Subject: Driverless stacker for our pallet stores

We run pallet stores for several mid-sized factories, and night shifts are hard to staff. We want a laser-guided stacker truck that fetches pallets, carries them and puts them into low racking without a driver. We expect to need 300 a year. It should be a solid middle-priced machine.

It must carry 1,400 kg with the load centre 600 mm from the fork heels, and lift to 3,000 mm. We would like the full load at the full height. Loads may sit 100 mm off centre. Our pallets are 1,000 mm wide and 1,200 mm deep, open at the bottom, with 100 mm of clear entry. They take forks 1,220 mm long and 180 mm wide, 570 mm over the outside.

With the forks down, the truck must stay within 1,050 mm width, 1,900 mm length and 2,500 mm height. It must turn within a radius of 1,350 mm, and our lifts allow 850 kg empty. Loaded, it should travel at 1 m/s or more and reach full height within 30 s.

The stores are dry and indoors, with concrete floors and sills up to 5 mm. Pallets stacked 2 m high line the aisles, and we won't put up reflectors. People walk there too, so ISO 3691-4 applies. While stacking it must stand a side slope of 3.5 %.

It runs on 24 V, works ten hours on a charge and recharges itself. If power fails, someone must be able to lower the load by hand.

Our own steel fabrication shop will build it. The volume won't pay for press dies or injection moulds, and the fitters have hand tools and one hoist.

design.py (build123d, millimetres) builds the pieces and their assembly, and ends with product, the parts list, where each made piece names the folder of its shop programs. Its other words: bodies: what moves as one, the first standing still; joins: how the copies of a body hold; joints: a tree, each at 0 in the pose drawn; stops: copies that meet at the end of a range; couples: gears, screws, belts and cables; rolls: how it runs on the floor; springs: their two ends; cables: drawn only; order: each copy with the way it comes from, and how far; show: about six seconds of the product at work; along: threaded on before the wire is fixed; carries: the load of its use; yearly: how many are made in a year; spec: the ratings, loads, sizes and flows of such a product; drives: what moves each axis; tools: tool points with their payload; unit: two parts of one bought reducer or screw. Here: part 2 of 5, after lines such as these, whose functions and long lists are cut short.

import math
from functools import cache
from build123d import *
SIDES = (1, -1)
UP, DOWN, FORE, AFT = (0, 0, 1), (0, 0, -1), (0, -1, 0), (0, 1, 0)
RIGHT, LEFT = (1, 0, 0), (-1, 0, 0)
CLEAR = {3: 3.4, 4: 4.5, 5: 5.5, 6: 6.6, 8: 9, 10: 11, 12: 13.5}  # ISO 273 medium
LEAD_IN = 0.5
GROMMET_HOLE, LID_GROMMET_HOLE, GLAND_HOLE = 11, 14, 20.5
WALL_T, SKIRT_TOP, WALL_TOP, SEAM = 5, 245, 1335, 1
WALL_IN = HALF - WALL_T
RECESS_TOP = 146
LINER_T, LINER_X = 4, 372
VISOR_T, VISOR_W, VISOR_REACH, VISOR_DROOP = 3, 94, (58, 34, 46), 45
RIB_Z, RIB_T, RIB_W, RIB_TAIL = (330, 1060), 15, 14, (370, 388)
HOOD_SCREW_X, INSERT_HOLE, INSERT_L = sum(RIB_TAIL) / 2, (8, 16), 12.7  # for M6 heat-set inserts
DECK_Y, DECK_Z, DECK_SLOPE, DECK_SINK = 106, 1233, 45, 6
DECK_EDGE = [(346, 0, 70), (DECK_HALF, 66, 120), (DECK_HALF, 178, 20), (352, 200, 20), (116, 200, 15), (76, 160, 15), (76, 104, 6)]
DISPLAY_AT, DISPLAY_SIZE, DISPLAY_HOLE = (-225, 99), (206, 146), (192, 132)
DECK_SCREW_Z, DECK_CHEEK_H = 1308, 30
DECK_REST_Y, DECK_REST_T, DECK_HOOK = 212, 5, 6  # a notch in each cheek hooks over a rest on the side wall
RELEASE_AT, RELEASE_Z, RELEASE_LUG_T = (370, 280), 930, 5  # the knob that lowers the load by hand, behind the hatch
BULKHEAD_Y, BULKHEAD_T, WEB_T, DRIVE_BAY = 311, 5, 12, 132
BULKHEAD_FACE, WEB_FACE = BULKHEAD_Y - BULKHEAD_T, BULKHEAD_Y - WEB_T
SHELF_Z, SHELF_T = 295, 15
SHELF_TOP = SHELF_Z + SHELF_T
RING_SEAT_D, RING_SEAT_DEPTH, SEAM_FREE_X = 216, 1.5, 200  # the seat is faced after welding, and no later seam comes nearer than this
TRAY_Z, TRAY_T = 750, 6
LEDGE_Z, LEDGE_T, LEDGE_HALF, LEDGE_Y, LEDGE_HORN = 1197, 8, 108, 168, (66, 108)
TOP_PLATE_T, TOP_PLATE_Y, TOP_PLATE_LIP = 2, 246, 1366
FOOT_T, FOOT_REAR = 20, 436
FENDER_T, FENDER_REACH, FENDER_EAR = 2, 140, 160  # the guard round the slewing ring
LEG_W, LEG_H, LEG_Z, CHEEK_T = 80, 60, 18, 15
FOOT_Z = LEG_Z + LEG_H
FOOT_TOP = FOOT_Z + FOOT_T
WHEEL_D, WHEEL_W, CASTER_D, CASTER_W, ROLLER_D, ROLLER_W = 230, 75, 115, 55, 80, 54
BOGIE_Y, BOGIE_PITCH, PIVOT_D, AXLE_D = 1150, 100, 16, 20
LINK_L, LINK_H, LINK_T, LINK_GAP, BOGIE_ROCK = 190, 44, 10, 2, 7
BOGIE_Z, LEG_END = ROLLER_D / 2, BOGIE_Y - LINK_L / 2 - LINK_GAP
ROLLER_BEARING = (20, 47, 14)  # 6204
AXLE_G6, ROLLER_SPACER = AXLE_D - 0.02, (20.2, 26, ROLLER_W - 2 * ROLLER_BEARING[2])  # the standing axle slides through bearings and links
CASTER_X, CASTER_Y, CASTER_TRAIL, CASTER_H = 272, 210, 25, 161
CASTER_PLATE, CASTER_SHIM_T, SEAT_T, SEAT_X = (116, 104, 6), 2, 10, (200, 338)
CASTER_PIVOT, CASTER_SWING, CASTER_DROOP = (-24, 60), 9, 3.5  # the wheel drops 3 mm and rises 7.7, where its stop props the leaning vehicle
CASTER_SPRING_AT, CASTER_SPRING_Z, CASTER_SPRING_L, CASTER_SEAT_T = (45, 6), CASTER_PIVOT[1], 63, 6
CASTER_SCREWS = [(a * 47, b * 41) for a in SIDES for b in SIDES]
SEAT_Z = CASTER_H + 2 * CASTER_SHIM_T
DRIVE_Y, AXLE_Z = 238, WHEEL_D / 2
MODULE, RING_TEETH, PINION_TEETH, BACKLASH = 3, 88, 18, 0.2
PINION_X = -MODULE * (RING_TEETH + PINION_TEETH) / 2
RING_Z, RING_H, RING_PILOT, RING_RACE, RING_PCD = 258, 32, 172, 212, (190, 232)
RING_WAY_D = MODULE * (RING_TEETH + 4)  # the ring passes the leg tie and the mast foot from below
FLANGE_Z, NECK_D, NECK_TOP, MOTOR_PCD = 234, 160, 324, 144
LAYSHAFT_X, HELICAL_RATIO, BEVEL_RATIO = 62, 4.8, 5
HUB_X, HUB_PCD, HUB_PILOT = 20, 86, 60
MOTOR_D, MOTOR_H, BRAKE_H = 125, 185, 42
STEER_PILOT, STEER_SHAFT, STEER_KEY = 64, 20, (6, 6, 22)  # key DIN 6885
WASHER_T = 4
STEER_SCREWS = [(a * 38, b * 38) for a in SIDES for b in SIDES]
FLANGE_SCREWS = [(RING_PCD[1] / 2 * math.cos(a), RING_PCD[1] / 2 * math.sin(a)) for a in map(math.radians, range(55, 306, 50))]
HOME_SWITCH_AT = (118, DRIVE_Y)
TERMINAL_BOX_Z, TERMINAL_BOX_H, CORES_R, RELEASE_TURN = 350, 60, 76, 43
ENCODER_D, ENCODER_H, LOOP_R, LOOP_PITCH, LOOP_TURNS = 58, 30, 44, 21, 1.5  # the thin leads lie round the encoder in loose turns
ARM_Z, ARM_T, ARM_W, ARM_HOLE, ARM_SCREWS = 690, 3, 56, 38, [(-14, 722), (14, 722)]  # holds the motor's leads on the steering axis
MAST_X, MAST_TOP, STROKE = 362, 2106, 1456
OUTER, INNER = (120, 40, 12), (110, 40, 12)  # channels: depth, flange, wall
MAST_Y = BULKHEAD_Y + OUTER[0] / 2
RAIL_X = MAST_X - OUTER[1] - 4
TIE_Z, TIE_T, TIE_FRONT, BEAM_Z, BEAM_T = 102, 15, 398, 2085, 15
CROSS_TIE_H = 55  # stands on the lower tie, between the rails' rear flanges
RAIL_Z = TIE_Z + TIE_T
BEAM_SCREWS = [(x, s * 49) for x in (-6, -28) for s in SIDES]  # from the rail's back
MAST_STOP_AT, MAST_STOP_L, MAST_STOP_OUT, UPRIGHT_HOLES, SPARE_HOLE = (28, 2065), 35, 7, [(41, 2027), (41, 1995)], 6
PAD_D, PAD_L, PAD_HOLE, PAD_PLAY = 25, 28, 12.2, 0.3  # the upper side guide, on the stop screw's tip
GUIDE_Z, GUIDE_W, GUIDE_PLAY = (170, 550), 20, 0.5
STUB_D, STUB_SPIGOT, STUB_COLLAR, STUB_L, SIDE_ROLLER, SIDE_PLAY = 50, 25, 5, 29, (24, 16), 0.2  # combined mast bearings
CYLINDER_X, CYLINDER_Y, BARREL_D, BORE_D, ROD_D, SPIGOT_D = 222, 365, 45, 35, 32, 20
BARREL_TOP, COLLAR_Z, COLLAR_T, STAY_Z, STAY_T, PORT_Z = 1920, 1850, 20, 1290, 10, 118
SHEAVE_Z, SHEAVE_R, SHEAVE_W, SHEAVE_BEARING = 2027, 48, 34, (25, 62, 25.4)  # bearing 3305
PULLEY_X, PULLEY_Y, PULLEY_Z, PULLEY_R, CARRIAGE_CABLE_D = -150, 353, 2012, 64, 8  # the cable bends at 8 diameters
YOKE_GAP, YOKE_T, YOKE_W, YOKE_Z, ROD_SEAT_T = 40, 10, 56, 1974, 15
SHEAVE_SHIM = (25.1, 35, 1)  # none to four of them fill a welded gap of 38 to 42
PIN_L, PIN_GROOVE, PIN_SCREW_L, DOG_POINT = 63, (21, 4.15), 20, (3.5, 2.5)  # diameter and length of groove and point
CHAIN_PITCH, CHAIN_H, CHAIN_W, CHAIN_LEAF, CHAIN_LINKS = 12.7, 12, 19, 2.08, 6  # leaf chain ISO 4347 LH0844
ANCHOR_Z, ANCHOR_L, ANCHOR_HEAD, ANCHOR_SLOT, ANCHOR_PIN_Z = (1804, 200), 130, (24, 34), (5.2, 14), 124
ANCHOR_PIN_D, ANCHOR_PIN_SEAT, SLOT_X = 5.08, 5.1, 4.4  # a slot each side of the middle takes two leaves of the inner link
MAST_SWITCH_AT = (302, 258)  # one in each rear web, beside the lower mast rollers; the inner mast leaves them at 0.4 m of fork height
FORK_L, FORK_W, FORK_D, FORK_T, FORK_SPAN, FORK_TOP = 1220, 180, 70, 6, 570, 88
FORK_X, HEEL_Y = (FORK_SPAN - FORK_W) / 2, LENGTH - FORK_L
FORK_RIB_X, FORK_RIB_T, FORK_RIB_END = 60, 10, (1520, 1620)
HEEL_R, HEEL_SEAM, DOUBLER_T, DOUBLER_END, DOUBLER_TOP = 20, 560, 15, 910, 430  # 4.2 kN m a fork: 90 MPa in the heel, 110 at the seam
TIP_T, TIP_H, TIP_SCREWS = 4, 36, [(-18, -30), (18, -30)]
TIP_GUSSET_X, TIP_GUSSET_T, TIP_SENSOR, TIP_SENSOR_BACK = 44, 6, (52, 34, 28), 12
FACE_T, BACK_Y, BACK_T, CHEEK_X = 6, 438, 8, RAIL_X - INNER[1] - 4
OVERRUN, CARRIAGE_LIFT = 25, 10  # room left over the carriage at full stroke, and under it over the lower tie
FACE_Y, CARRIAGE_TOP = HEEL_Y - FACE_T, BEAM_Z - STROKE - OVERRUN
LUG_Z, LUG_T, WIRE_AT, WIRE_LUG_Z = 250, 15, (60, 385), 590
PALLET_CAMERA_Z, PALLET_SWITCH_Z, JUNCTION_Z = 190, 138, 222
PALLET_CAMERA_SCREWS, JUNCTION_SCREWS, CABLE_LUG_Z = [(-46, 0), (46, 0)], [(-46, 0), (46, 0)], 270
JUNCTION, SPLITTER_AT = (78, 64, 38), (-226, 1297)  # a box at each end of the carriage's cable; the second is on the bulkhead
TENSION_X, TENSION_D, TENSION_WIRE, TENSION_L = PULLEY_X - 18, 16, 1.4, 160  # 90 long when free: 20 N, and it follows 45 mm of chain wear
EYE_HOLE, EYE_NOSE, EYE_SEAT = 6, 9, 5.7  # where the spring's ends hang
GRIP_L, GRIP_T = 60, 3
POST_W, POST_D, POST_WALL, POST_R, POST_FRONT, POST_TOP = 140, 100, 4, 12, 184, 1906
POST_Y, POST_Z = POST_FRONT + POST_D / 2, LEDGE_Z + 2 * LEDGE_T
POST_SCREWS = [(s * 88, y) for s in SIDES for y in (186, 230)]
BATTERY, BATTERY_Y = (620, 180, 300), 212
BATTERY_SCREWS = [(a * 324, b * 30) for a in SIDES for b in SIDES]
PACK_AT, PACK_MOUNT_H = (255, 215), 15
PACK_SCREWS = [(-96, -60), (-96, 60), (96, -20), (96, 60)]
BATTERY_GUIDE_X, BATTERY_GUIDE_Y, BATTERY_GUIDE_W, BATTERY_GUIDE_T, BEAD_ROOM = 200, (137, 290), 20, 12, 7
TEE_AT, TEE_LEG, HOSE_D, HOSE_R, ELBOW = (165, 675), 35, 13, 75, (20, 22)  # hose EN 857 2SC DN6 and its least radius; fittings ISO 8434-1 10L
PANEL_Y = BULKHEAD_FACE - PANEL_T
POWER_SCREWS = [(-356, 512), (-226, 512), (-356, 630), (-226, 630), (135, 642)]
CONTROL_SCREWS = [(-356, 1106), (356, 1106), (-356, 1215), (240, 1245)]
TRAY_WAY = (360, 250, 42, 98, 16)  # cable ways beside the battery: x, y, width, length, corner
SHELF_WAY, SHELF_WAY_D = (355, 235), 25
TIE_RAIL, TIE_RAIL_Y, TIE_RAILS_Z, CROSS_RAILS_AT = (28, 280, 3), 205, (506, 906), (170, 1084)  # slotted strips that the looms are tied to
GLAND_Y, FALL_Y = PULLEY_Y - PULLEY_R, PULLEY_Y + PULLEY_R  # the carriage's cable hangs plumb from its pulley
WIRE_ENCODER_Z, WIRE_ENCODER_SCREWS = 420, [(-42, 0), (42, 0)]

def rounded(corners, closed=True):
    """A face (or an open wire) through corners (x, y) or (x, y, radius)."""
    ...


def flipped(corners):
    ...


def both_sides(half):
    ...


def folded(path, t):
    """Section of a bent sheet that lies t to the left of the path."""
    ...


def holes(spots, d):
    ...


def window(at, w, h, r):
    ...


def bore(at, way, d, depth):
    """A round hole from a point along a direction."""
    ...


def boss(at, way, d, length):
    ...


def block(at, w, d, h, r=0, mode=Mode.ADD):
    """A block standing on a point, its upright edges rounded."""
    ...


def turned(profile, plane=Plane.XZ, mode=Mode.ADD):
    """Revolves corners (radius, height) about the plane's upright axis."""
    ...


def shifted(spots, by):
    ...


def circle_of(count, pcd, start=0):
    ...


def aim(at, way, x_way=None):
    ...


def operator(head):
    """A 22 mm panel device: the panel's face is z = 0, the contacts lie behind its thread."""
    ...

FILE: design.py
def make_mode_selector():
    with BuildPart() as selector:
        add(operator([(15, 0), (15, 12, 2), (0, 12)]))
        block((0, 0, 12), 7, 24, 8, 3)
    return selector.part


def make_reset_button():
    return operator([(13, 0), (13, 2), (6, 3), (6, 7, 2), (0, 7)])


def make_blanking_plug():
    with BuildPart() as plug:
        turned([(0, -14), (11, -14), (11, 0), (15, 0), (14, 2.5), (0, 3)])
    return plug.part


def make_side_lamp():
    return operator([(25, 0), (25, 30, 20), (0, 30)])


def make_display():
    with BuildPart() as display:
        block((0, 0, 0), *DISPLAY_SIZE, 5, 5)
        chamfer(display.edges().group_by(Axis.Z)[-1], 3)
        block((0, 0, 4), 156, 94, 1, 1, Mode.SUBTRACT)
        block((0, 0, -30), DISPLAY_HOLE[0] - 1, DISPLAY_HOLE[1] - 1, 30, 5)
        for x in (-70, 70):
            bore((x, 0, -30), UP, 4, 10)
    return display.part


# ---------------------------------------------------------------- chassis

SHELF_FRONT = [(150, 106), (310, 120), (368, 195), (WALL_IN, 195)]
RING_SCREWS = circle_of(8, RING_PCD[0], 22.5)
HOOD_SCREWS = [(s * HOOD_SCREW_X, z + RIB_T / 2) for z in RIB_Z for s in SIDES]
DECK_SCREWS = [(s * HOOD_SCREW_X, DECK_SCREW_Z) for s in SIDES]
FENDER_BACK = FENDER_REACH * math.tan(math.radians(22.5))
FENDER_PATH = [(FENDER_EAR, BULKHEAD_Y), (FENDER_BACK + DRIVE_Y + FENDER_REACH - BULKHEAD_Y, BULKHEAD_Y, 2 * FENDER_T), (FENDER_BACK, DRIVE_Y + FENDER_REACH, FENDER_T)]
FENDER_SCREWS = [(s * (FENDER_EAR - 12), z) for s in SIDES for z in (130, 270)]
WIRE_ENCODER_AT = (WIRE_AT[0], WIRE_ENCODER_Z)
WIRE_ENCODER_WAYS = [(WIRE_AT[0] + 62, WIRE_ENCODER_Z - s * 22) for s in SIDES]


def make_rear_web():
    inner, liner_top = LINER_X - LINER_T, RECESS_TOP - VISOR_T
    with BuildPart() as web:
        with BuildSketch():
            Polygon((DRIVE_BAY, LEG_Z), (inner, LEG_Z), (inner, liner_top + 4), (WALL_IN - 10, liner_top + 20), (WALL_IN - 10, SKIRT_TOP),
                    (WALL_IN, SKIRT_TOP + 10), (WALL_IN, SHELF_Z), (DRIVE_BAY, SHELF_Z), align=None)
            holes(FENDER_SCREWS[:2], 5)
            holes([MAST_SWITCH_AT], 12)
        extrude(amount=WEB_T)
    return web.part


def make_drive_shelf(faced=True):
    with BuildPart() as shelf:
        with BuildSketch():
            add(rounded(both_sides([*SHELF_FRONT, (WALL_IN, BULKHEAD_Y), (FENDER_PATH[1][0] + 2, BULKHEAD_Y, 10), (FENDER_BACK + 1, DRIVE_Y + FENDER_REACH + FENDER_T, 10)])))
            holes([(0, DRIVE_Y)], RING_PILOT)
            holes(shifted(RING_SCREWS, (0, DRIVE_Y)), CLEAR[10])
            holes([(PINION_X, DRIVE_Y)], STEER_PILOT)
            holes(shifted(STEER_SCREWS, (PINION_X, DRIVE_Y)), 8)
            holes(shifted(PACK_SCREWS, PACK_AT), 6)
            holes([HOME_SWITCH_AT], 12)
            holes(both_sides([SHELF_WAY]), SHELF_WAY_D)
        extrude(amount=SHELF_T)
        if faced:
            bore((0, DRIVE_Y, 0), UP, RING_SEAT_D, RING_SEAT_DEPTH)
    return shelf.part


def make_caster_seat():
    front = CASTER_Y - CASTER_PLATE[1] / 2 - 4
    with BuildPart() as seat:
        with BuildSketch():
            Polygon((SEAT_X[0], front), (SEAT_X[1] - 14, front), (SEAT_X[1], front + 14), (SEAT_X[1], WEB_FACE), (SEAT_X[0], WEB_FACE), align=None)
            holes(shifted(CASTER_SCREWS, (CASTER_X, CASTER_Y)), 8)
        extrude(amount=SEAT_T / 2, both=True)
    return seat.part


def make_caster_web():
    with BuildPart() as web:
        with BuildSketch():
            Polygon((CASTER_Y - 50, SEAT_Z + SEAT_T), (WEB_FACE, SEAT_Z + SEAT_T), (WEB_FACE, SHELF_Z), (CASTER_Y - 70, SHELF_Z), align=None)
        extrude(amount=SEAT_T)
    return web.part


def make_caster_shim():
    """Shims are added or left out until the caster's arm stands level."""
    with BuildPart() as shim:
        with BuildSketch():
            RectangleRounded(*CASTER_PLATE[:2], 8)
            holes(CASTER_SCREWS, CLEAR[8])
        extrude(amount=CASTER_SHIM_T)
    return shim.part


def make_ring_guard():
    """Shuts the drive bay behind the slewing ring; it comes off to change the wheel."""
    with BuildPart() as guard:
        with BuildSketch(Plane.XY.offset(FOOT_TOP + 2)):
            add(folded(flipped(FENDER_PATH)[::-1] + FENDER_PATH[::-1], FENDER_T))
        extrude(amount=SHELF_Z - FOOT_TOP - 4)
        for x, z in FENDER_SCREWS:
            bore((x, BULKHEAD_Y, z), AFT, CLEAR[5], FENDER_T)
    return guard.part


def make_mast_foot():
    with BuildPart() as foot:
        with BuildSketch():
            back = BULKHEAD_Y + OUTER[0]
            add(rounded(both_sides([(LINER_X - LINER_T, BULKHEAD_Y), (LINER_X - LINER_T, FOOT_REAR, 4), (RAIL_X - 4, FOOT_REAR), (RAIL_X - 20, back)])))
            holes([(0, DRIVE_Y)], RING_WAY_D)
            holes([(s * CYLINDER_X, CYLINDER_Y) for s in SIDES], SPIGOT_D + 0.5)
        extrude(amount=FOOT_T)
    return foot.part


def make_leg():
    with BuildPart() as leg:
        block((0, 0, 0), LEG_W, LEG_H, LEG_END - BULKHEAD_Y)
    return leg.part


BLOCK_X = FORK_X + LEG_W / 2


def make_mast_block():
    """Carries the load's moment from an upright across into its leg."""
    with BuildPart() as piece:
        block((0, 0, 0), OUTER[0], LEG_H, MAST_X - BLOCK_X)
    return piece.part


def make_leg_tie():
    """Joins the legs under the mast foot, so that one cannot rise against the other and let the raised load lean aside."""
    with BuildPart() as tie:
        with BuildSketch():
            with Locations((0, MAST_Y)):
                Rectangle(2 * FORK_X - LEG_W, OUTER[0])
            holes([(0, DRIVE_Y)], RING_WAY_D)
        extrude(amount=LEG_H)
    return tie.part


def make_leg_cheek():
    """Origin: the bogie's pivot."""
    top, bottom = FOOT_Z - BOGIE_Z, LEG_Z - BOGIE_Z
    with BuildPart() as cheek:
        with BuildSketch():
            add(rounded([(-220, bottom + 8), (-120, bottom + 8, 40), (-70, bottom - 4, 40), (72, bottom - 4, 24), (72, top - 8, 24), (-220, top - 8)]))
            Circle(PIVOT_D / 2, mode=Mode.SUBTRACT)
        extrude(amount=CHEEK_T)
        bore((0, top - 8, CHEEK_T / 2), FORE, 6, top - 8)
    return cheek.part


def make_bulkhead():
    with BuildPart() as bulkhead:
        with BuildSketch():
            add(rounded(both_sides([(92, SHELF_TOP + 62, 20), (92, SHELF_TOP + 6), (SEAM_FREE_X, SHELF_TOP + 6), (SEAM_FREE_X, SHELF_TOP), (WALL_IN, SHELF_TOP), (WALL_IN, WALL_TOP)])))
            holes(HOOD_SCREWS + DECK_SCREWS, CLEAR[6])
            holes(POWER_SCREWS + CONTROL_SCREWS, 4)
            holes(shifted(WIRE_ENCODER_SCREWS, WIRE_ENCODER_AT) + shifted(JUNCTION_SCREWS, SPLITTER_AT), 4)
            holes(WIRE_ENCODER_WAYS, GROMMET_HOLE)
            holes([TEE_AT], 16.5)
        extrude(amount=BULKHEAD_T)
    return bulkhead.part


def make_battery_tray():
    with BuildPart() as tray:
        with BuildSketch():
            add(rounded(both_sides([(300, 120), (345, 180), *SHELF_FRONT[2:], (WALL_IN, BULKHEAD_FACE)])))
            holes(shifted(BATTERY_SCREWS, (0, BATTERY_Y)), 6)
            for side in SIDES:
                window((side * TRAY_WAY[0], TRAY_WAY[1]), *TRAY_WAY[2:])
        extrude(amount=TRAY_T)
    return tray.part


def make_battery_guide():
    """Its point finds a groove under the battery, and the groove's end stops on it with the screw holes in line."""
    (front, rear), half = BATTERY_GUIDE_Y, BATTERY_GUIDE_W / 2
    with BuildPart() as guide:
        with BuildSketch():
            add(rounded(both_sides([(3, front), (half, front + 30), (half, rear)])))
        extrude(amount=BATTERY_GUIDE_T)
    return guide.part


def make_tie_rail():
    """Welded on by its edge at x = 0."""
    width, length, t = TIE_RAIL
    with BuildPart() as rail:
        with BuildSketch():
            add(rounded([(0, -length / 2), (width, -length / 2, 8), (width, length / 2, 8), (0, length / 2)]))
            with GridLocations(0, 40, 1, 7), Locations((8, 0)):
                SlotOverall(12, 5, rotation=90, mode=Mode.SUBTRACT)
        extrude(amount=t)
    return rail.part


def make_deck_rest():
    """Welded on by its edge at x = 0; origin: its top edge."""
    with BuildPart() as rest:
        with BuildSketch():
            add(rounded([(0, -24), (WALL_IN - RIB_TAIL[0], -12, 4), (WALL_IN - RIB_TAIL[0], 0, 1), (0, 0)]))
        extrude(amount=DECK_REST_T / 2, both=True)
    return rest.part


def make_release_lug():
    return lug(WALL_IN - RELEASE_AT[0], 12, 10, RELEASE_LUG_T, 16)


POST_WAY = (100, 64, 16)


def make_post_ledge():
    """Its two horns back the front cover when the stop button is struck."""
    inner, front = LEDGE_HORN
    with BuildPart() as ledge:
        with BuildSketch():
            add(rounded(both_sides([(inner, LEDGE_Y, 12), (inner, front, 6), (LEDGE_HALF, front, 6), (LEDGE_HALF, BULKHEAD_FACE)])))
            window((0, POST_Y), *POST_WAY)
            holes(POST_SCREWS, 8)
        extrude(amount=LEDGE_T)
    return ledge.part


def make_ledge_gusset():
    with BuildPart() as gusset:
        with BuildSketch():
            Polygon((POST_FRONT, LEDGE_Z), (POST_FRONT, LEDGE_Z - 10), (BULKHEAD_FACE, LEDGE_Z - 46), (BULKHEAD_FACE, LEDGE_Z), align=None)
        extrude(amount=LEDGE_T)
    return gusset.part


def make_top_plate():
    """Closes the body behind the deck."""
    notch, lip_end = POST_W / 2 + 3, DECK_EDGE[3][0] - 5
    with BuildPart() as plate:
        with BuildSketch(Plane.YZ):
            add(folded([(TOP_PLATE_Y, TOP_PLATE_LIP - WALL_TOP), (TOP_PLATE_Y, -TOP_PLATE_T, 2 * TOP_PLATE_T), (BULKHEAD_FACE, -TOP_PLATE_T)], TOP_PLATE_T))
        extrude(amount=WALL_IN, both=True)
        with BuildSketch():
            add(rounded(both_sides([(notch, POST_FRONT + POST_D + 3), (notch, DECK_Y), (lip_end, DECK_Y), (lip_end, TOP_PLATE_Y + 7), (WALL_IN, TOP_PLATE_Y + 7), (WALL_IN, BULKHEAD_FACE)])))
            holes([(PULLEY_X, GLAND_Y)], GLAND_HOLE)
        extrude(amount=50, both=True, mode=Mode.INTERSECT)
    return plate.part


def make_cylinder_stay():
    """Open behind the barrel, where the inner mast's tie passes."""
    front = BULKHEAD_Y - CYLINDER_Y
    with BuildPart() as stay:
        with BuildSketch():
            add(rounded(both_sides([(32, front), (32, 16, 6)])))
            Circle(BARREL_D / 2 + 0.25, mode=Mode.SUBTRACT)
        extrude(amount=STAY_T / 2, both=True)
        bore((-32, 0, 0), RIGHT, 5, 32)
    return stay.part


# ---------------------------------------------------------------- bogies and casters


def make_bogie_link():
    with BuildPart() as link:
        with BuildSketch():
            Rectangle(LINK_L, LINK_H)
            Circle(PIVOT_D / 2, mode=Mode.SUBTRACT)
            holes([(s * BOGIE_PITCH / 2, 0) for s in SIDES], AXLE_D)
        extrude(amount=LINK_T)
        for side in SIDES:
            bore((side * BOGIE_PITCH / 2, LINK_H / 2, LINK_T / 2), FORE, 5, LINK_H / 2)
    return link.part


def pin_profile(d, length):
    return [(0, 0), (d / 2 - LEAD_IN, 0), (d / 2, LEAD_IN), (d / 2, length - LEAD_IN), (d / 2 - LEAD_IN, length), (0, length)]


LINK_X = ROLLER_W / 2 + 2
PIVOT_PROFILE = pin_profile(PIVOT_D - 0.05, LEG_W + 2 * CHEEK_T)
AXLE_PROFILE = pin_profile(AXLE_G6, 2 * (LINK_X + LINK_T))


def revolved(profile):
    with BuildPart() as piece:
        turned(profile)
    return piece.part


def ring(inside, outside, width):
    return revolved([(inside / 2, 0), (outside / 2, 0), (outside / 2, width), (inside / 2, width)])


def make_bogie_pivot():
    return revolved(PIVOT_PROFILE)


def make_roller_axle():
    return revolved(AXLE_PROFILE)


def make_roller_spacer():
    """Stands between the bearings' inner rings, so that no side load goes through their balls."""
    return ring(*ROLLER_SPACER)


def make_load_roller():
    seat, half, shoulder = (ROLLER_BEARING[1] - 0.01) / 2, ROLLER_W / 2, ROLLER_W / 2 - ROLLER_BEARING[2]
    return revolved([(seat, -half), (ROLLER_D / 2, -half, 4), (ROLLER_D / 2, half, 4), (seat, half), (seat, shoulder), (seat - 3, shoulder), (seat - 3, -shoulder), (seat, -shoulder)])


def make_caster_mount():
    under = CASTER_H - CASTER_PLATE[2]
    with BuildPart() as mount:
        block((0, 0, under), *CASTER_PLATE, 8)
        turned([(0, under), (36, under), (36, under - 12), (8, under - 12), (8, under - 24), (13, under - 24), (13, under - 28), (0, under - 28)])
        for x, y in CASTER_SCREWS:
            bore((x, y, under), UP, CLEAR[8], CASTER_PLATE[2])
    return mount.part


CASTER_CROWN, CASTER_GAP = CASTER_H - CASTER_PLATE[2] - 24, CASTER_W / 2 + 0.5
CASTER_SPRINGS = [(s * CASTER_SPRING_AT[0], CASTER_SPRING_AT[1]) for s in SIDES]
CASTER_STOP_D = 9  # a pin inside each spring, on which the arm lands
CASTER_STOP_Z = CASTER_SPRING_Z + (CASTER_SPRING_AT[1] + CASTER_STOP_D / 2 - CASTER_PIVOT[0]) * math.tan(math.radians(CASTER_SWING))
CASTER_TOE_Y = 4  # a toe on each leg, on which the spring's seat lands when the wheel hangs free
CASTER_TOE_Z = CASTER_SPRING_Z - CASTER_SEAT_T / math.cos(math.radians(CASTER_DROOP)) - (CASTER_TOE_Y - CASTER_PIVOT[0]) * math.tan(math.radians(CASTER_DROOP))


def make_caster_fork():
    (y, z), leg = CASTER_PIVOT, CASTER_GAP + 6.2
    with BuildPart() as fork:
        block((0, 0, CASTER_CROWN + 0.1), 2 * CASTER_SPRING_AT[0] + 22, 64, 11.8, 6)
        bore((0, 0, CASTER_CROWN), UP, 16.2, 12)
        with BuildSketch(Plane.YZ.offset(leg), Plane.YZ.offset(-leg - 6)):
            add(rounded([(-30, CASTER_CROWN + 5), (y - 12, z - 18, 10), (CASTER_TOE_Y, z - 18, 6), (CASTER_TOE_Y, CASTER_TOE_Z), (y + 12, CASTER_TOE_Z), (-8, CASTER_CROWN + 5)]))
        extrude(amount=6)
        for side in SIDES:
            boss((side * CASTER_GAP, y, z), (side, 0, 0), 12, 8)
        for at in CASTER_SPRINGS:
            boss((*at, CASTER_STOP_Z), UP, CASTER_STOP_D, CASTER_CROWN + 1 - CASTER_STOP_Z)
            boss((*at, CASTER_SPRING_Z + CASTER_SPRING_L), UP, 20, CASTER_CROWN + 1 - CASTER_SPRING_Z - CASTER_SPRING_L)
    return fork.part


def make_caster_arm():
    """Both swinging arms, with the axle between them and a seat for each spring."""
    with BuildPart() as arm:
        with BuildSketch(Plane.YZ.offset(CASTER_GAP), Plane.YZ.offset(-CASTER_GAP - 6)):
            with Locations(((CASTER_PIVOT[0] + CASTER_TRAIL) / 2, CASTER_PIVOT[1])):
                SlotCenterToCenter(CASTER_TRAIL - CASTER_PIVOT[0], 28)
            holes([CASTER_PIVOT], 12.1)
        extrude(amount=6)
        boss((-CASTER_GAP, CASTER_TRAIL, CASTER_D / 2), RIGHT, 16, 2 * CASTER_GAP)
        for x, y in CASTER_SPRINGS:
            block((x, y, CASTER_SPRING_Z - CASTER_SEAT_T), 2 * (CASTER_SPRING_AT[0] - CASTER_GAP - 5), 22, CASTER_SEAT_T)
    return arm.part


def make_caster_spring():
    """ISO 10243 heavy, 20 x 76: 60 N/mm, fitted 13 mm short. A caster bears 955 N, and 1300 just short of its stop: the drive wheel keeps 4.0 to 3.3 kN of the empty vehicle."""
    return ring(10, 20, CASTER_SPRING_L)


def make_caster_wheel():
    half = CASTER_W / 2
    return revolved([(8.05, -half), (CASTER_D / 2, -half, 6), (CASTER_D / 2, half, 6), (8.05, half)])


# ---------------------------------------------------------------- drive and steering

RING_TOP, RING_SEAT_Z, PINION_Z, PINION_W = RING_Z + RING_H, SHELF_Z + RING_SEAT_DEPTH, RING_Z + 1, RING_H
MOTOR_Z = NECK_TOP + 12
MOTOR_TOP = MOTOR_Z + MOTOR_H
MOTOR_SCREWS, WHEEL_SCREWS = circle_of(6, MOTOR_PCD), circle_of(5, HUB_PCD, 90)
STEER_MOTOR_TOP = SHELF_TOP + 215
KEYWAY_TO = STEER_SHAFT / 2 + 2.8


def gear_outline(teeth):
    """Involute teeth of 20 degrees, one of them on +x."""
    pitch, pressure = MODULE * teeth / 2, math.radians(20)
    base, root, tip = pitch * math.cos(pressure), pitch - 1.25 * MODULE, pitch + MODULE
    involute = lambda angle: math.tan(angle) - angle
    half = lambda r: (math.pi * MODULE / 2 - BACKLASH) / (2 * pitch) + involute(pressure) - involute(math.acos(min(1, base / r)))
    at = lambda r, angle: Vector(r * math.cos(angle), r * math.sin(angle))
    low, edges = max(base, root), []
    for k in range(teeth):
        a, step = math.tau * k / teeth, math.tau / teeth
        for side in (-1, 1):
            edges.append(Edge.make_three_point_arc(*[at(r, a + side * half(r)) for r in (low, (low + tip) / 2, tip)]))
            if base > root:
                edges.append(Edge.make_line(at(root, a + side * half(low)), at(low, a + side * half(low))))
        edges.append(Edge.make_line(at(tip, a - half(tip)), at(tip, a + half(tip))))
        edges.append(Edge.make_line(at(root, a + half(low)), at(root, a + step - half(low))))
    face = Face(Wire.combine(edges)[0])
    return face if face.normal_at().Z > 0 else -face


def make_slewing_inner_ring():
    race, middle, hole = RING_RACE / 2, RING_Z + RING_H / 2, NECK_D / 2 + 2
    with BuildPart() as inner:
        turned([(hole, RING_Z + 4), (race, RING_Z + 4), (race, middle - 3), (race + 3, middle), (race, middle + 3), (race, RING_SEAT_Z),
                (RING_PILOT / 2 - 0.05, RING_SEAT_Z), (RING_PILOT / 2 - 0.05, RING_SEAT_Z + 4), (RING_PILOT / 2 - 1, RING_SEAT_Z + 5), (hole, RING_SEAT_Z + 5)])
        for x, y in RING_SCREWS:
            bore((x, y, RING_SEAT_Z), DOWN, 10, 20)
    return inner.part


def make_slewing_gear_ring():
    race, middle = RING_RACE / 2 + 0.1, RING_Z + RING_H / 2
    with BuildPart() as outer:
        with BuildSketch(Plane.XY.offset(RING_Z)):
            add(gear_outline(RING_TEETH))
        extrude(amount=RING_H)
        turned([(0, RING_Z), (race, RING_Z), (race, middle - 3), (race + 3, middle), (race, middle + 3), (race, RING_TOP), (0, RING_TOP)], mode=Mode.SUBTRACT)
        for x, y in FLANGE_SCREWS:
            bore((x, y, RING_Z), UP, 10, 20)
        bore((HOME_SWITCH_AT[0], 0, RING_TOP), DOWN, 12, 5)  # the home switch finds it
    return outer.part


def make_gearbox_housing():
    flange, side = RING_PCD[1] / 2 + 10, WHEEL_W / 2 + 4.5
    with BuildPart() as housing:
        with BuildSketch(Plane.YZ.offset(side)):
            add(rounded(both_sides([(75, AXLE_Z - 75, 74), (75, FLANGE_Z)])))
        extrude(amount=63)
        turned([(0, 0), (flange, 0), (flange, FLANGE_Z), (0, FLANGE_Z)], mode=Mode.INTERSECT)
        turned([(0, FLANGE_Z), (flange, FLANGE_Z), (flange, RING_Z), (RING_RACE / 2, RING_Z), (RING_RACE / 2, RING_Z + 3), (NECK_D / 2, RING_Z + 3), (NECK_D / 2, NECK_TOP), (0, NECK_TOP)])
        bore((0, 0, NECK_TOP), DOWN, 80, 5)
        bore((0, 0, FLANGE_Z + 3), UP, 22, NECK_TOP)
        bore((LAYSHAFT_X, 0, FLANGE_Z + 3), UP, 106, 18)
        bore((LAYSHAFT_X, 0, AXLE_Z + 38), UP, 26, FLANGE_Z - AXLE_Z - 35)
        bore((LAYSHAFT_X + 10, 0, AXLE_Z), RIGHT, 128, 19)
        bore((side, 0, AXLE_Z), RIGHT, 40.2, 58)
        for x, y in FLANGE_SCREWS:
            bore((x, y, FLANGE_Z), UP, CLEAR[10], RING_Z - FLANGE_Z)
        for x, y in MOTOR_SCREWS:
            bore((x, y, NECK_TOP), DOWN, 6, 16)
    return housing.part


def make_gearbox_input():
    with BuildPart() as shaft:
        turned([(0, FLANGE_Z + 4), (10, FLANGE_Z + 4), (10, FLANGE_Z + 22), (10.9, FLANGE_Z + 22), (10.9, NECK_TOP - 6), (0, NECK_TOP - 6)])
        block((0, 0, NECK_TOP - 22), 12, 12, 16, mode=Mode.SUBTRACT)
    return shaft.part


def make_gearbox_layshaft():
    """A helical wheel above, a bevel pinion below."""
    wheel = LAYSHAFT_X - 10.5
    return revolved([(0, AXLE_Z + 41), (8, AXLE_Z + 41), (11, AXLE_Z + 64), (12.9, AXLE_Z + 64), (12.9, FLANGE_Z + 3.5), (wheel, FLANGE_Z + 3.5), (wheel, FLANGE_Z + 20.5), (0, FLANGE_Z + 20.5)])


def make_gearbox_output():
    """Along z: the wheel's pilot and hub, the shaft, the crown wheel."""
    side, crown = WHEEL_W / 2 + 4, LAYSHAFT_X + 11.5
    with BuildPart() as shaft:
        turned([(0, 6), (HUB_PILOT / 2 - 1, 6), (HUB_PILOT / 2 - 0.05, 7), (HUB_PILOT / 2 - 0.05, HUB_X), (55, HUB_X), (55, side), (20, side),
                (20, crown), (62, crown), (62, crown + 17), (20, crown + 17), (20, 99), (0, 99)])
        for x, y in WHEEL_SCREWS:
            bore((x, y, HUB_X), UP, 10, 17)
    return shaft.part


def make_drive_wheel():
    half = WHEEL_W / 2
    with BuildPart() as wheel:
        turned([(HUB_PILOT / 2, HUB_X - 12), (82, HUB_X - 12, 8), (86, -half), (95, -half), (95, half), (86, half), (84, HUB_X, 6), (HUB_PILOT / 2, HUB_X)])
        for x, y in WHEEL_SCREWS:
            bore((x, y, HUB_X), DOWN, CLEAR[10], 12)
    return wheel.part


def make_drive_tyre():
    return revolved([(95, -WHEEL_W / 2), (AXLE_Z, -WHEEL_W / 2, 8), (AXLE_Z, WHEEL_W / 2, 8), (95, WHEEL_W / 2)])

def make_traction_stator():
    with BuildPart() as stator:
        turned([(10.1, NECK_TOP - 4), (39, NECK_TOP - 4), (39.95, NECK_TOP - 3), (39.95, NECK_TOP), (NECK_D / 2, NECK_TOP), (NECK_D / 2, MOTOR_Z), (MOTOR_D / 2, MOTOR_Z),
                (MOTOR_D / 2, MOTOR_TOP, 6), (10.1, MOTOR_TOP), (10.1, MOTOR_TOP - 20), (36, MOTOR_TOP - 20), (36, MOTOR_Z + 10), (10.1, MOTOR_Z + 10)])
        block((0, -72, TERMINAL_BOX_Z), 56, 38, TERMINAL_BOX_H, 6)
        for x, y in MOTOR_SCREWS:
            bore((x, y, NECK_TOP), UP, CLEAR[6], MOTOR_Z - NECK_TOP)
    return stator.part


def make_traction_rotor():
    with BuildPart() as rotor:
        turned([(0, NECK_TOP - 5), (10, NECK_TOP - 5), (10, MOTOR_Z + 10.5), (35.5, MOTOR_Z + 10.5), (35.5, MOTOR_TOP - 20.5), (10, MOTOR_TOP - 20.5),
                (10, MOTOR_TOP + BRAKE_H - 2), (4, MOTOR_TOP + BRAKE_H - 2), (4, MOTOR_TOP + BRAKE_H + 14), (0, MOTOR_TOP + BRAKE_H + 14)])
        block((0, 0, NECK_TOP - 20), 11.96, 11.96, 15)  # square stub: it slides into the gearbox's input shaft
    return rotor.part


def make_traction_brake():
    """Two armatures, each with its own springs and coil, and the lever that frees both for towing."""
    lever = Vector(FORE).rotate(Axis.Z, RELEASE_TURN)
    with BuildPart() as brake:
        turned([(10.1, 0), (55, 0), (55, 13), (52, 13), (52, 16), (55, 16), (55, 19), (52, 19), (52, 22), (55, 22), (55, BRAKE_H, 3), (10.1, BRAKE_H)])
        boss(lever * 50 + (0, 0, 27), lever, 8, 24)
        boss(lever * 68 + (0, 0, 27), lever, 14, 16)
    return brake.part


def make_traction_encoder():
    return revolved([(4.1, 0), (ENCODER_D / 2, 0), (ENCODER_D / 2, ENCODER_H, 3), (0, ENCODER_H), (0, 15), (4.1, 15)])


def make_cable_arm():
    """Screwed to the power panel; the motor's leads hang free from its eye and twist as the wheel steers."""
    with BuildPart() as arm:
        with BuildSketch(Plane.YZ):
            add(folded([(DRIVE_Y - ARM_W / 2, ARM_Z - ARM_T), (PANEL_Y, ARM_Z - ARM_T, 2 * ARM_T), (PANEL_Y, ARM_SCREWS[0][1] + 10)], ARM_T))
        extrude(amount=ARM_W / 2, both=True)
        bore((0, DRIVE_Y, ARM_Z), DOWN, ARM_HOLE, ARM_T)
        for x, z in ARM_SCREWS:
            bore((x, PANEL_Y, z), FORE, CLEAR[4], ARM_T)
    return arm.part


def make_steering_motor():
    """Flange, planetary gearbox, servo and encoder, standing on z = 0."""
    with BuildPart() as motor:
        block((0, 0, 0), 96, 96, 10, 8)
        turned([(0, -8), (STEER_PILOT / 2 - 1, -8), (STEER_PILOT / 2 - 0.05, -7), (STEER_PILOT / 2 - 0.05, 0), (40, 0), (40, 85), (0, 85)])
        block((0, 0, 85), 60, 60, 105, 6)
        turned([(0, 190), (28, 190), (28, STEER_MOTOR_TOP - SHELF_TOP, 4), (0, STEER_MOTOR_TOP - SHELF_TOP)])
        block((0, -36, 150), 24, 14, 26, 2)
        turned([(0, -8), (13.1, -8), (13.1, 30), (30, 30), (30, 46), (0, 46)], mode=Mode.SUBTRACT)
        for x, y in STEER_SCREWS:
            bore((x, y, 0), UP, CLEAR[8], 10)
    return motor.part


def key_seat():
    """The key's outline, seen from +x."""
    with BuildSketch(Plane.YZ.offset(STEER_SHAFT / 2 - 3.5), mode=Mode.PRIVATE) as seat:
        with Locations((0, PINION_W / 2)):
            SlotOverall(STEER_KEY[2], STEER_KEY[0], rotation=90)
    return seat.sketch


def make_steering_shaft():
    """Origin: the pinion's lower face."""
    carrier = SHELF_TOP - PINION_Z + 30.5
    with BuildPart() as shaft:
        turned([(0, 1), (9.5, 1), (STEER_SHAFT / 2, 1.5), (STEER_SHAFT / 2, PINION_W), (13, PINION_W), (13, carrier), (29.5, carrier), (29.5, carrier + 15), (0, carrier + 15)])
        extrude(key_seat(), 6, mode=Mode.SUBTRACT)
        bore((0, 0, 1), UP, 6, 18)
    return shaft.part


def make_pinion_key():
    with BuildPart() as key:
        extrude(key_seat(), STEER_KEY[1])
    return key.part


PINION_TIP = MODULE * (PINION_TEETH + 2) / 2
PINION_PROFILE = [(STEER_SHAFT / 2 + LEAD_IN, 0), (PINION_TIP - 1, 0), (PINION_TIP, 1), (PINION_TIP, PINION_W - 1), (PINION_TIP - 1, PINION_W),
                  (STEER_SHAFT / 2 + LEAD_IN, PINION_W), (STEER_SHAFT / 2, PINION_W - LEAD_IN), (STEER_SHAFT / 2, LEAD_IN)]


def make_steering_pinion():
    with BuildPart() as pinion:
        turned(PINION_PROFILE)
        extrude(gear_outline(PINION_TEETH), PINION_W, mode=Mode.INTERSECT)
        block((KEYWAY_TO / 2, 0, 0), KEYWAY_TO, STEER_KEY[0], PINION_W, mode=Mode.SUBTRACT)
    return pinion.part


def make_pinion_washer():
    with BuildPart() as washer:
        with BuildSketch():
            Circle(16)
            Circle(CLEAR[6] / 2, mode=Mode.SUBTRACT)
        extrude(amount=WASHER_T)
    return washer.part


def make_proximity_switch():
    """Its face is z = 0."""
    return revolved([(0, 0), (6, 0), (6, 38), (4, 38), (4, 45), (0, 45)])


# ---------------------------------------------------------------- inner mast, cylinders and chains

SPIGOT_L = INNER[2]  # fills its hole flush, over which the carriage's side rollers run
STUB_LIP, STUB_RIM = STUB_D / 2 + 3, STUB_COLLAR + GUIDE_W
SIDE_ROLLER_Z = MAST_X - OUTER[2] - RAIL_X - SIDE_PLAY - SIDE_ROLLER[0] / 2
BEARING_HALF, SEAT_R, LIP_R, GROOVE_R = SHEAVE_BEARING[2] / 2, SHEAVE_BEARING[1] / 2 - 0.012, 27.5, 32.5  # seat N7, groove DIN 472
TREAD_R, TREAD_CORNER = SHEAVE_R - CHAIN_H / 2, 1  # the tread is induction hardened, and rounded into its flanges
SHEAVE_PROFILE = [(LIP_R, -SHEAVE_W / 2), (SHEAVE_R + 1, -SHEAVE_W / 2), (SHEAVE_R + 1, -10.5), (TREAD_R, -10.5, TREAD_CORNER), (TREAD_R, 10.5, TREAD_CORNER), (SHEAVE_R + 1, 10.5),
                  (SHEAVE_R + 1, SHEAVE_W / 2), (SEAT_R + LEAD_IN, SHEAVE_W / 2), (SEAT_R, SHEAVE_W / 2 - LEAD_IN), (SEAT_R, BEARING_HALF + 2.15), (GROOVE_R, BEARING_HALF + 2.15),
                  (GROOVE_R, BEARING_HALF), (SEAT_R, BEARING_HALF), (SEAT_R, -BEARING_HALF), (LIP_R, -BEARING_HALF)]
PULLEY_RIM, PULLEY_ROOT, PULLEY_SEAT = PULLEY_R + 5, PULLEY_R - CARRIAGE_CABLE_D / 2, SHEAVE_BEARING[1] / 2 - 0.04
PULLEY_GROOVE = [(PULLEY_RIM, -4.5), (PULLEY_ROOT, -4.5, CARRIAGE_CABLE_D / 2), (PULLEY_ROOT, 4.5, CARRIAGE_CABLE_D / 2), (PULLEY_RIM, 4.5)]
PULLEY_BORE = [(PULLEY_SEAT if r == SEAT_R else r, z) for r, z in SHEAVE_PROFILE[7:]]
PIN_R, (GROOVE_FROM, GROOVE_TO) = SHEAVE_BEARING[0] / 2 - 0.02, ((YOKE_T - s * PIN_GROOVE[1]) / 2 for s in SIDES)  # the groove lies in the cheek on which the head bears
SHEAVE_PIN_PROFILE = [(0, -3), (15.5, -3), (16, -2.5), (16, 0), (PIN_R, 0), (PIN_R, GROOVE_FROM), (PIN_GROOVE[0] / 2, GROOVE_FROM), (PIN_GROOVE[0] / 2, GROOVE_TO), (PIN_R, GROOVE_TO),
                      (PIN_R, PIN_L - LEAD_IN), (PIN_R - LEAD_IN, PIN_L), (0, PIN_L)]
SPACER = (25.2, 32, YOKE_GAP / 2 - BEARING_HALF - SHEAVE_SHIM[2] - 0.1)
PAD_FLOOR = MAST_X + MAST_STOP_OUT - MAST_STOP_L - RAIL_X - PAD_PLAY
PAD_PROFILE = [(0, 0), (PAD_D / 2 - 1.5, 0), (PAD_D / 2, 1.5), (PAD_D / 2, PAD_L), (PAD_HOLE / 2, PAD_L), (PAD_HOLE / 2, PAD_FLOOR), (0, PAD_FLOOR)]
ANCHOR_NECK = ANCHOR_L - ANCHOR_HEAD[1]
ANCHOR_THREAD = ANCHOR_NECK - 10
ANCHOR_PROFILE = [(0, 0), (4.8, 0), (6, 1.2), (6, ANCHOR_THREAD), (4.7, ANCHOR_THREAD), (4.7, ANCHOR_THREAD + 4.15), (6, ANCHOR_THREAD + 4.15), (6, ANCHOR_NECK - 3),
                  (ANCHOR_HEAD[0] / 2, ANCHOR_NECK + 2), (ANCHOR_HEAD[0] / 2, ANCHOR_L - 1), (ANCHOR_HEAD[0] / 2 - 1, ANCHOR_L), (0, ANCHOR_L)]
ROD_SEAT_Z = YOKE_Z - ROD_SEAT_T
PISTON_Z, PISTON_H = 135, 60


def make_roller_stub():
    """The inner part of a combined mast bearing, with a pocket for the side roller. The rollers come off while it is welded in."""
    spigot, race = STUB_SPIGOT / 2 - 0.1, STUB_D / 2
    with BuildPart() as stub:
        turned([(0, -SPIGOT_L), (spigot - LEAD_IN, -SPIGOT_L), (spigot, LEAD_IN - SPIGOT_L), (spigot, 0), (STUB_LIP, 0), (STUB_LIP, STUB_COLLAR), (race, STUB_COLLAR),
                (race, STUB_RIM - LEAD_IN), (race - LEAD_IN, STUB_RIM), (0, STUB_RIM)])
        block((0, 0, SIDE_ROLLER_Z - SIDE_ROLLER[0] / 2 - 1), SIDE_ROLLER[1] + 0.2, SIDE_ROLLER[0] + 2, STUB_L, mode=Mode.SUBTRACT)
    return stub.part


def make_side_roller():
    with BuildPart() as roller:
        boss((0, 0, STUB_RIM), UP, 2 * STUB_LIP, STUB_L - STUB_RIM)
        boss((-SIDE_ROLLER[1] / 2, 0, SIDE_ROLLER_Z), RIGHT, *SIDE_ROLLER)
    return roller.part


def bearing_rings(bore_d, outside, width, split=None):
    """Inner and outer ring of a sealed bearing or roller."""
    split = split or bore_d + 0.32 * (outside - bore_d)
    outer = [(split / 2 + 0.05, 0), (outside / 2 - 0.3, 0), (outside / 2, 0.3), (outside / 2, width - 0.3), (outside / 2 - 0.3, width), (split / 2 + 0.05, width)]
    return ring(bore_d, split, width), revolved(outer)


def guide_roller(rail):
    return bearing_rings(STUB_SPIGOT, rail[0] - 2 * rail[2] - GUIDE_PLAY, GUIDE_W, STUB_D)[1]


def circlip(inside, outside, t, gap=4):
    with BuildPart() as clip:
        add(ring(inside, outside, t))
        block((0, outside / 2, 0), gap, outside, t, mode=Mode.SUBTRACT)
    return clip.part


def make_lower_tie():
    with BuildPart() as tie:
        with BuildSketch():
            rear, front, arm = MAST_Y + INNER[0] / 2, MAST_Y - INNER[0] / 2, RAIL_X - INNER[1] - 8
            add(rounded(both_sides([(arm, TIE_FRONT, 12), (arm, front), (RAIL_X, front), (RAIL_X, rear)])))
        extrude(amount=TIE_T)
    return tie.part


def make_cross_tie():
    """Keeps the rails square under a load that stands off centre."""
    with BuildPart() as tie:
        with BuildSketch():
            Rectangle(2 * (RAIL_X - INNER[1]), CROSS_TIE_H, align=(Align.CENTER, Align.MIN))
        extrude(amount=INNER[2])
    return tie.part


def make_guide_pad():
    """The stop screw sets its face, z = 0, against the inner rail's bare, greased back: 3.7 kN and 10 MPa under 1400 kg that stand 100 mm off centre."""
    return revolved(PAD_PROFILE)


def make_top_beam():
    with BuildPart() as beam:
        with BuildSketch():
            RectangleRounded(2 * RAIL_X, INNER[0] + 4, 3)
            holes([(s * (RAIL_X + x), y) for s in SIDES for x, y in BEAM_SCREWS], CLEAR[6])
            window((10, 0), 220, 50, 24)
        extrude(amount=BEAM_T)
    return beam.part


def make_yoke_cheek():
    """Origin: the sheave's axis."""
    with BuildPart() as cheek:
        with BuildSketch():
            add(rounded(both_sides([(YOKE_W / 2, YOKE_Z - SHEAVE_Z), (YOKE_W / 2, 10), (YOKE_W / 2 + 12, BEAM_Z - SHEAVE_Z)])))
            Circle(SHEAVE_BEARING[0] / 2, mode=Mode.SUBTRACT)
        extrude(amount=YOKE_T)
        bore((YOKE_W / 2, 0, YOKE_T / 2), LEFT, 5, YOKE_W / 2)
    return cheek.part


def make_pulley_cheek():
    """Origin: the pulley's axis."""
    half, top, middle = YOKE_W / 2, BEAM_Z - PULLEY_Z, CYLINDER_Y - PULLEY_Y
    with BuildPart() as cheek:
        with BuildSketch():
            add(rounded([(-half, -half, 20), (half, -half, 20), (half, 10), (middle + half + 12, top), (-half, top)]))
            Circle(SHEAVE_BEARING[0] / 2, mode=Mode.SUBTRACT)
        extrude(amount=YOKE_T)
        bore((half, 0, YOKE_T / 2), LEFT, 5, half)
    return cheek.part


def make_rod_seat():
    with BuildPart() as seat:
        with BuildSketch():
            RectangleRounded(YOKE_GAP + 2 * YOKE_T + 6, YOKE_W, 3)
            Circle(SPIGOT_D / 2 + 0.25, mode=Mode.SUBTRACT)
        extrude(amount=ROD_SEAT_T)
        bore((0, YOKE_W / 2, ROD_SEAT_T / 2), FORE, 6, YOKE_W / 2)
    return seat.part


def make_sheave():
    return revolved(SHEAVE_PROFILE)


def make_cable_pulley():
    return revolved([SHEAVE_PROFILE[0], (PULLEY_RIM, -SHEAVE_W / 2), *PULLEY_GROOVE, (PULLEY_RIM, SHEAVE_W / 2), *PULLEY_BORE])


def make_sheave_pin():
    return revolved(SHEAVE_PIN_PROFILE)


def make_sheave_spacer():
    return ring(*SPACER)


def make_cylinder_barrel():
    """Stands on z = 0; its port faces -x."""
    top, head, low = BARREL_TOP - FOOT_TOP, COLLAR_Z + COLLAR_T - FOOT_TOP, PISTON_Z - FOOT_TOP
    high = low + PISTON_H + STROKE
    with BuildPart() as barrel:
        turned([(0, -15), (SPIGOT_D / 2 - 1, -15), (SPIGOT_D / 2, -14), (SPIGOT_D / 2, 0), (BARREL_D / 2, 0), (BARREL_D / 2, head), (27, head), (27, top - 2), (25, top),
                (ROD_D / 2 + 0.05, top), (ROD_D / 2 + 0.05, high), (BORE_D / 2, high), (BORE_D / 2, low), (4, low), (4, PORT_Z - FOOT_TOP - 4), (0, PORT_Z - FOOT_TOP - 4)])
        bore((-BARREL_D / 2, 0, PORT_Z - FOOT_TOP), RIGHT, 22, 3)
        bore((-BARREL_D / 2, 0, PORT_Z - FOOT_TOP), RIGHT, 14, 16)
        bore((-BARREL_D / 2, 0, PORT_Z - FOOT_TOP), RIGHT, 6, BARREL_D / 2)
    return barrel.part


def make_cylinder_rod():
    top = ROD_SEAT_Z - PISTON_Z
    return revolved([(0, 0), (BORE_D / 2 - 0.05, 0), (BORE_D / 2 - 0.05, PISTON_H), (ROD_D / 2, PISTON_H), (ROD_D / 2, top), (SPIGOT_D / 2, top), (SPIGOT_D / 2, top + 13), (SPIGOT_D / 2 - 1, top + 14), (0, top + 14)])


def make_burst_valve():
    with BuildPart() as valve:
        turned([(3, -11), (7, -11), (7, 0), (9.5, 0), (9.5, 4), (8, 4), (8, 28), (3, 28)])  # port ISO 9974 M14 x 1.5
        with BuildSketch(Plane.XY.offset(4)):
            RegularPolygon(9.5, 6, major_radius=False)
            Circle(3, mode=Mode.SUBTRACT)
        extrude(amount=12)
    return valve.part


def make_hose_tee():
    """Its leg passes the bulkhead along -z; its run stands along y."""
    with BuildPart() as tee:
        turned([(0, -TEE_LEG), (8, -TEE_LEG), (8, 0), (12, 0), (12, 34), (0, 34)])
        boss((0, -24, 22), AFT, 16, 48)
        bore((0, -24, 22), AFT, 6, 48)
        bore((0, 0, -TEE_LEG), UP, 8, TEE_LEG + 22)
    return tee.part


def make_hose_elbow():
    """Its swivel nut goes 10 mm onto a port along -z; the hose leaves along +y."""
    corner, reach = ELBOW
    with BuildPart() as elbow:
        with BuildSketch():
            RegularPolygon(9.5, 6, major_radius=False)
        extrude(amount=12)
        boss((0, 0, 0), UP, 17, corner + 9)
        boss((0, 0, corner), AFT, 14, reach)
        bore((0, 0, 0), UP, 16, 10)
        bore((0, 0, 0), UP, 7, corner + 4)
        bore((0, 0, corner), AFT, 6, reach)
    return elbow.part


def make_anchor_collar():
    """The cylinder's maker welds it on, under the head."""
    with BuildPart() as collar:
        with BuildSketch():
            add(rounded(both_sides([(14, -SHEAVE_R - 16, 10), (29, -16, 30), (29, 29, 28)])))
            Circle(BARREL_D / 2, mode=Mode.SUBTRACT)
            holes([(0, -SHEAVE_R)], CLEAR[12])
        extrude(amount=COLLAR_T)
    return collar.part


def make_chain_anchor():
    with BuildPart() as anchor:
        turned(ANCHOR_PROFILE)
        for side in SIDES:
            block((side * SLOT_X, 0, ANCHOR_L - ANCHOR_SLOT[1]), ANCHOR_SLOT[0], 2 * ANCHOR_HEAD[0], ANCHOR_SLOT[1], mode=Mode.SUBTRACT)
        bore((-ANCHOR_HEAD[0], 0, ANCHOR_PIN_Z), RIGHT, ANCHOR_PIN_SEAT, 2 * ANCHOR_HEAD[0])
    return anchor.part


ANCHOR_GRIP = ANCHOR_HEAD[0] + 0.3


def make_anchor_pin():
    """Its head bears on z = 0; the groove takes an E-clip."""
    r, groove = ANCHOR_PIN_D / 2, ANCHOR_GRIP + 0.75
    return revolved([(0, -1.5), (4, -1.5), (4, 0), (r, 0), (r, ANCHOR_GRIP), (2, ANCHOR_GRIP), (2, groove), (r, groove), (r, groove + 1), (r - LEAD_IN, groove + 1.5), (0, groove + 1.5)])


def make_chain_end():
    """The leaf chain's last links, which never reach the sheave; origin: the anchor's pin."""
    with BuildPart() as chain:
        for k in range(CHAIN_LINKS):
            width = CHAIN_W if k % 2 else 6 * CHAIN_LEAF
            with BuildSketch(Plane.YZ):
                with Locations((0, (k + 0.5) * CHAIN_PITCH)):
                    SlotCenterToCenter(CHAIN_PITCH, CHAIN_H - k % 2, rotation=90)
            extrude(amount=width / 2, both=True)
        block((0, 0, -CHAIN_H), 2 * CHAIN_LEAF, 2 * CHAIN_H, CHAIN_H + CHAIN_PITCH - (CHAIN_H - 1) / 2, mode=Mode.SUBTRACT)
        bore((-CHAIN_W, 0, 0), RIGHT, ANCHOR_PIN_D + 0.05, 2 * CHAIN_W)
    return chain.part


# ---------------------------------------------------------------- carriage


RIB_BACK, RIB_FOOT, RIB_TOP = BACK_Y + BACK_T, FORK_TOP - FORK_D, FORK_TOP - FORK_T
RIB_HEEL, RIB_THROAT = [(RIB_BACK, RIB_FOOT, 12), (760, RIB_FOOT)], (FACE_Y, RIB_TOP, HEEL_R + FACE_T)


def make_fork_rib():
    step, end = FORK_RIB_END
    with BuildPart() as rib:
        with BuildSketch():
            add(rounded([*RIB_HEEL, (step, RIB_FOOT + 10), (step, RIB_TOP - 32, 5), (end, RIB_TOP - 30, 8), (end, RIB_TOP),
                         RIB_THROAT, (FACE_Y, CARRIAGE_TOP - 10), (RIB_BACK, CARRIAGE_TOP - 10)]))
        extrude(amount=FORK_RIB_T)
    return rib.part


def make_heel_doubler():
    """Lies inside a rib, round the heel, and runs out at both ends."""
    with BuildPart() as doubler:
        with BuildSketch():
            add(rounded([*RIB_HEEL, (DOUBLER_END, RIB_TOP - 20), (DOUBLER_END, RIB_TOP), RIB_THROAT, (FACE_Y, DOUBLER_TOP - 100), (RIB_BACK + 10, DOUBLER_TOP), (RIB_BACK, DOUBLER_TOP)]))
        extrude(amount=DOUBLER_T)
    return doubler.part


def make_face_plate():
    """Its two feet are bent into the forks' heels, so that no seam lies in the corner."""
    inner, outer, arch, flat = FORK_X - FORK_W / 2, FORK_SPAN / 2, FORK_TOP + HEEL_R + 16, FORK_W / 2 - 8 - FORK_T
    with BuildPart() as plate:
        with BuildSketch(Plane.YZ):
            add(folded([(HEEL_SEAM, FORK_TOP), (HEEL_Y, FORK_TOP, HEEL_R), (HEEL_Y, CARRIAGE_TOP)], FACE_T))
        extrude(amount=outer, both=True)
        with BuildSketch(Plane.XZ):
            add(rounded(both_sides([(inner, arch, 14), (inner, 0), (outer, 0), (outer, CARRIAGE_TOP, 20)])))
            window((0, 400), 180, 280, 30)
            window((0, PALLET_CAMERA_Z), 66, 20, 8)
            holes([(0, PALLET_SWITCH_Z)], 12)
        extrude(amount=-HEEL_SEAM, mode=Mode.INTERSECT)
        with BuildSketch():
            shoulder = HEEL_Y + HEEL_R + 4
            add(rounded(both_sides([(outer, BACK_Y), (outer, shoulder), (FORK_X + flat, HEEL_SEAM), (FORK_X - flat, HEEL_SEAM), (inner, shoulder)])))
        extrude(amount=CARRIAGE_TOP, mode=Mode.INTERSECT)
        with Locations(*[aim((x, HEEL_Y, PALLET_CAMERA_Z), AFT) for x, _ in PALLET_CAMERA_SCREWS]):
            CounterSinkHole(CLEAR[4] / 2, 1.12 * 4, counter_sink_angle=90)
    return plate.part


def make_back_plate():
    """Its toes reach down beside the legs, as flanges for the forks' heels."""
    edge, toe, arch, gap = CHEEK_X + 8, RIB_FOOT + 12, FOOT_TOP + 2, FORK_RIB_X - DOUBLER_T
    inner, outer = FORK_X - gap, FORK_X + gap
    with BuildPart() as plate:
        with BuildSketch():
            add(rounded(both_sides([(inner - 40, arch, 12), (inner - 40, toe, 6), (inner, toe, 6), (inner, arch, 20), (outer, arch, 20), (outer, toe, 6),
                                    (edge, toe, 6), (edge, CARRIAGE_TOP, 6)])))
            window((0, 350), 180, 380, 30)
            holes(shifted(JUNCTION_SCREWS, (PULLEY_X, JUNCTION_Z)), 4)
        extrude(amount=BACK_T)
    return plate.part


def make_roller_plate():
    """Notched over the inner mast's cross tie."""
    front, foot, notch = MAST_Y - 32, RAIL_Z + CARRIAGE_LIFT, MAST_Y + INNER[0] / 2 - INNER[2] - 4
    with BuildPart() as plate:
        with BuildSketch():
            roof = foot + CROSS_TIE_H + 4
            add(rounded([(front, foot, 10), (notch, foot), (notch, roof, 8), (BACK_Y, roof), (BACK_Y, CARRIAGE_TOP), (front, CARRIAGE_TOP, 10)]))
            holes([(MAST_Y, z) for z in GUIDE_Z], STUB_SPIGOT)
        extrude(amount=CHEEK_T)
    return plate.part


def lug(reach, nose, hole, t, root=25):
    """Welded on at y = reach; its hole is the origin."""
    with BuildPart() as piece:
        with BuildSketch():
            add(rounded(both_sides([(nose, -nose, nose / 2), (root, reach)])))
            Circle(hole / 2, mode=Mode.SUBTRACT)
        extrude(amount=t)
    return piece.part


def make_anchor_lug():
    return lug(BACK_Y - CYLINDER_Y - SHEAVE_R, 12, CLEAR[12], LUG_T)


def make_cable_lug():
    return lug(BACK_Y - FALL_Y, EYE_NOSE, EYE_HOLE, FACE_T, 16)


def make_tension_spring():
    """Its hook hangs in the cable lug, and its eye is closed round the grip's; origin: the hook's middle."""
    r, wire = (TENSION_D - TENSION_WIRE) / 2, TENSION_WIRE / 2
    with BuildPart() as spring:
        boss((0, 0, r), UP, TENSION_D, TENSION_L - 2 * r)  # the coils
        for z, turn in ((0, 240), (TENSION_L, 360)):
            revolve(Pos(0, 0, z + r) * Plane.XZ.location * Face(Wire.make_circle(wire)), Axis((0, 0, z), RIGHT), turn)
    return spring.part


def make_cable_grip():
    """A sleeve that closes on the cable, with an eye beside it."""
    eye = TENSION_X - PULLEY_X
    with BuildPart() as grip:
        with BuildSketch():
            with Locations((eye / 2, 0)):
                SlotCenterToCenter(-eye, 2 * EYE_NOSE)
            holes([(eye, 0)], EYE_HOLE)
        extrude(amount=GRIP_T)
        boss((0, 0, 0), UP, CARRIAGE_CABLE_D + 3, GRIP_L)
        bore((0, 0, 0), UP, CARRIAGE_CABLE_D, GRIP_L)
    return grip.part


def make_wire_lug():
    return lug(BACK_Y - WIRE_AT[1], 10, 5.5, FACE_T)


def make_tip_sensor():
    """Hangs under z = 0 and looks along +y; origin: the fork's tip."""
    with BuildPart() as sensor:
        block((0, -TIP_SENSOR_BACK - TIP_SENSOR[1] / 2, -TIP_SENSOR[2]), *TIP_SENSOR, 3)
        for x, y in TIP_SCREWS:
            bore((x, y, 0), DOWN, 5, 10)
    return sensor.part


def make_pallet_camera():
    with BuildPart() as camera:
        block((0, 0, 0), 106, 30, 28, 8)
        for x, y in PALLET_CAMERA_SCREWS:
            bore((x, y, 0), UP, 4, 9)
    return camera.part
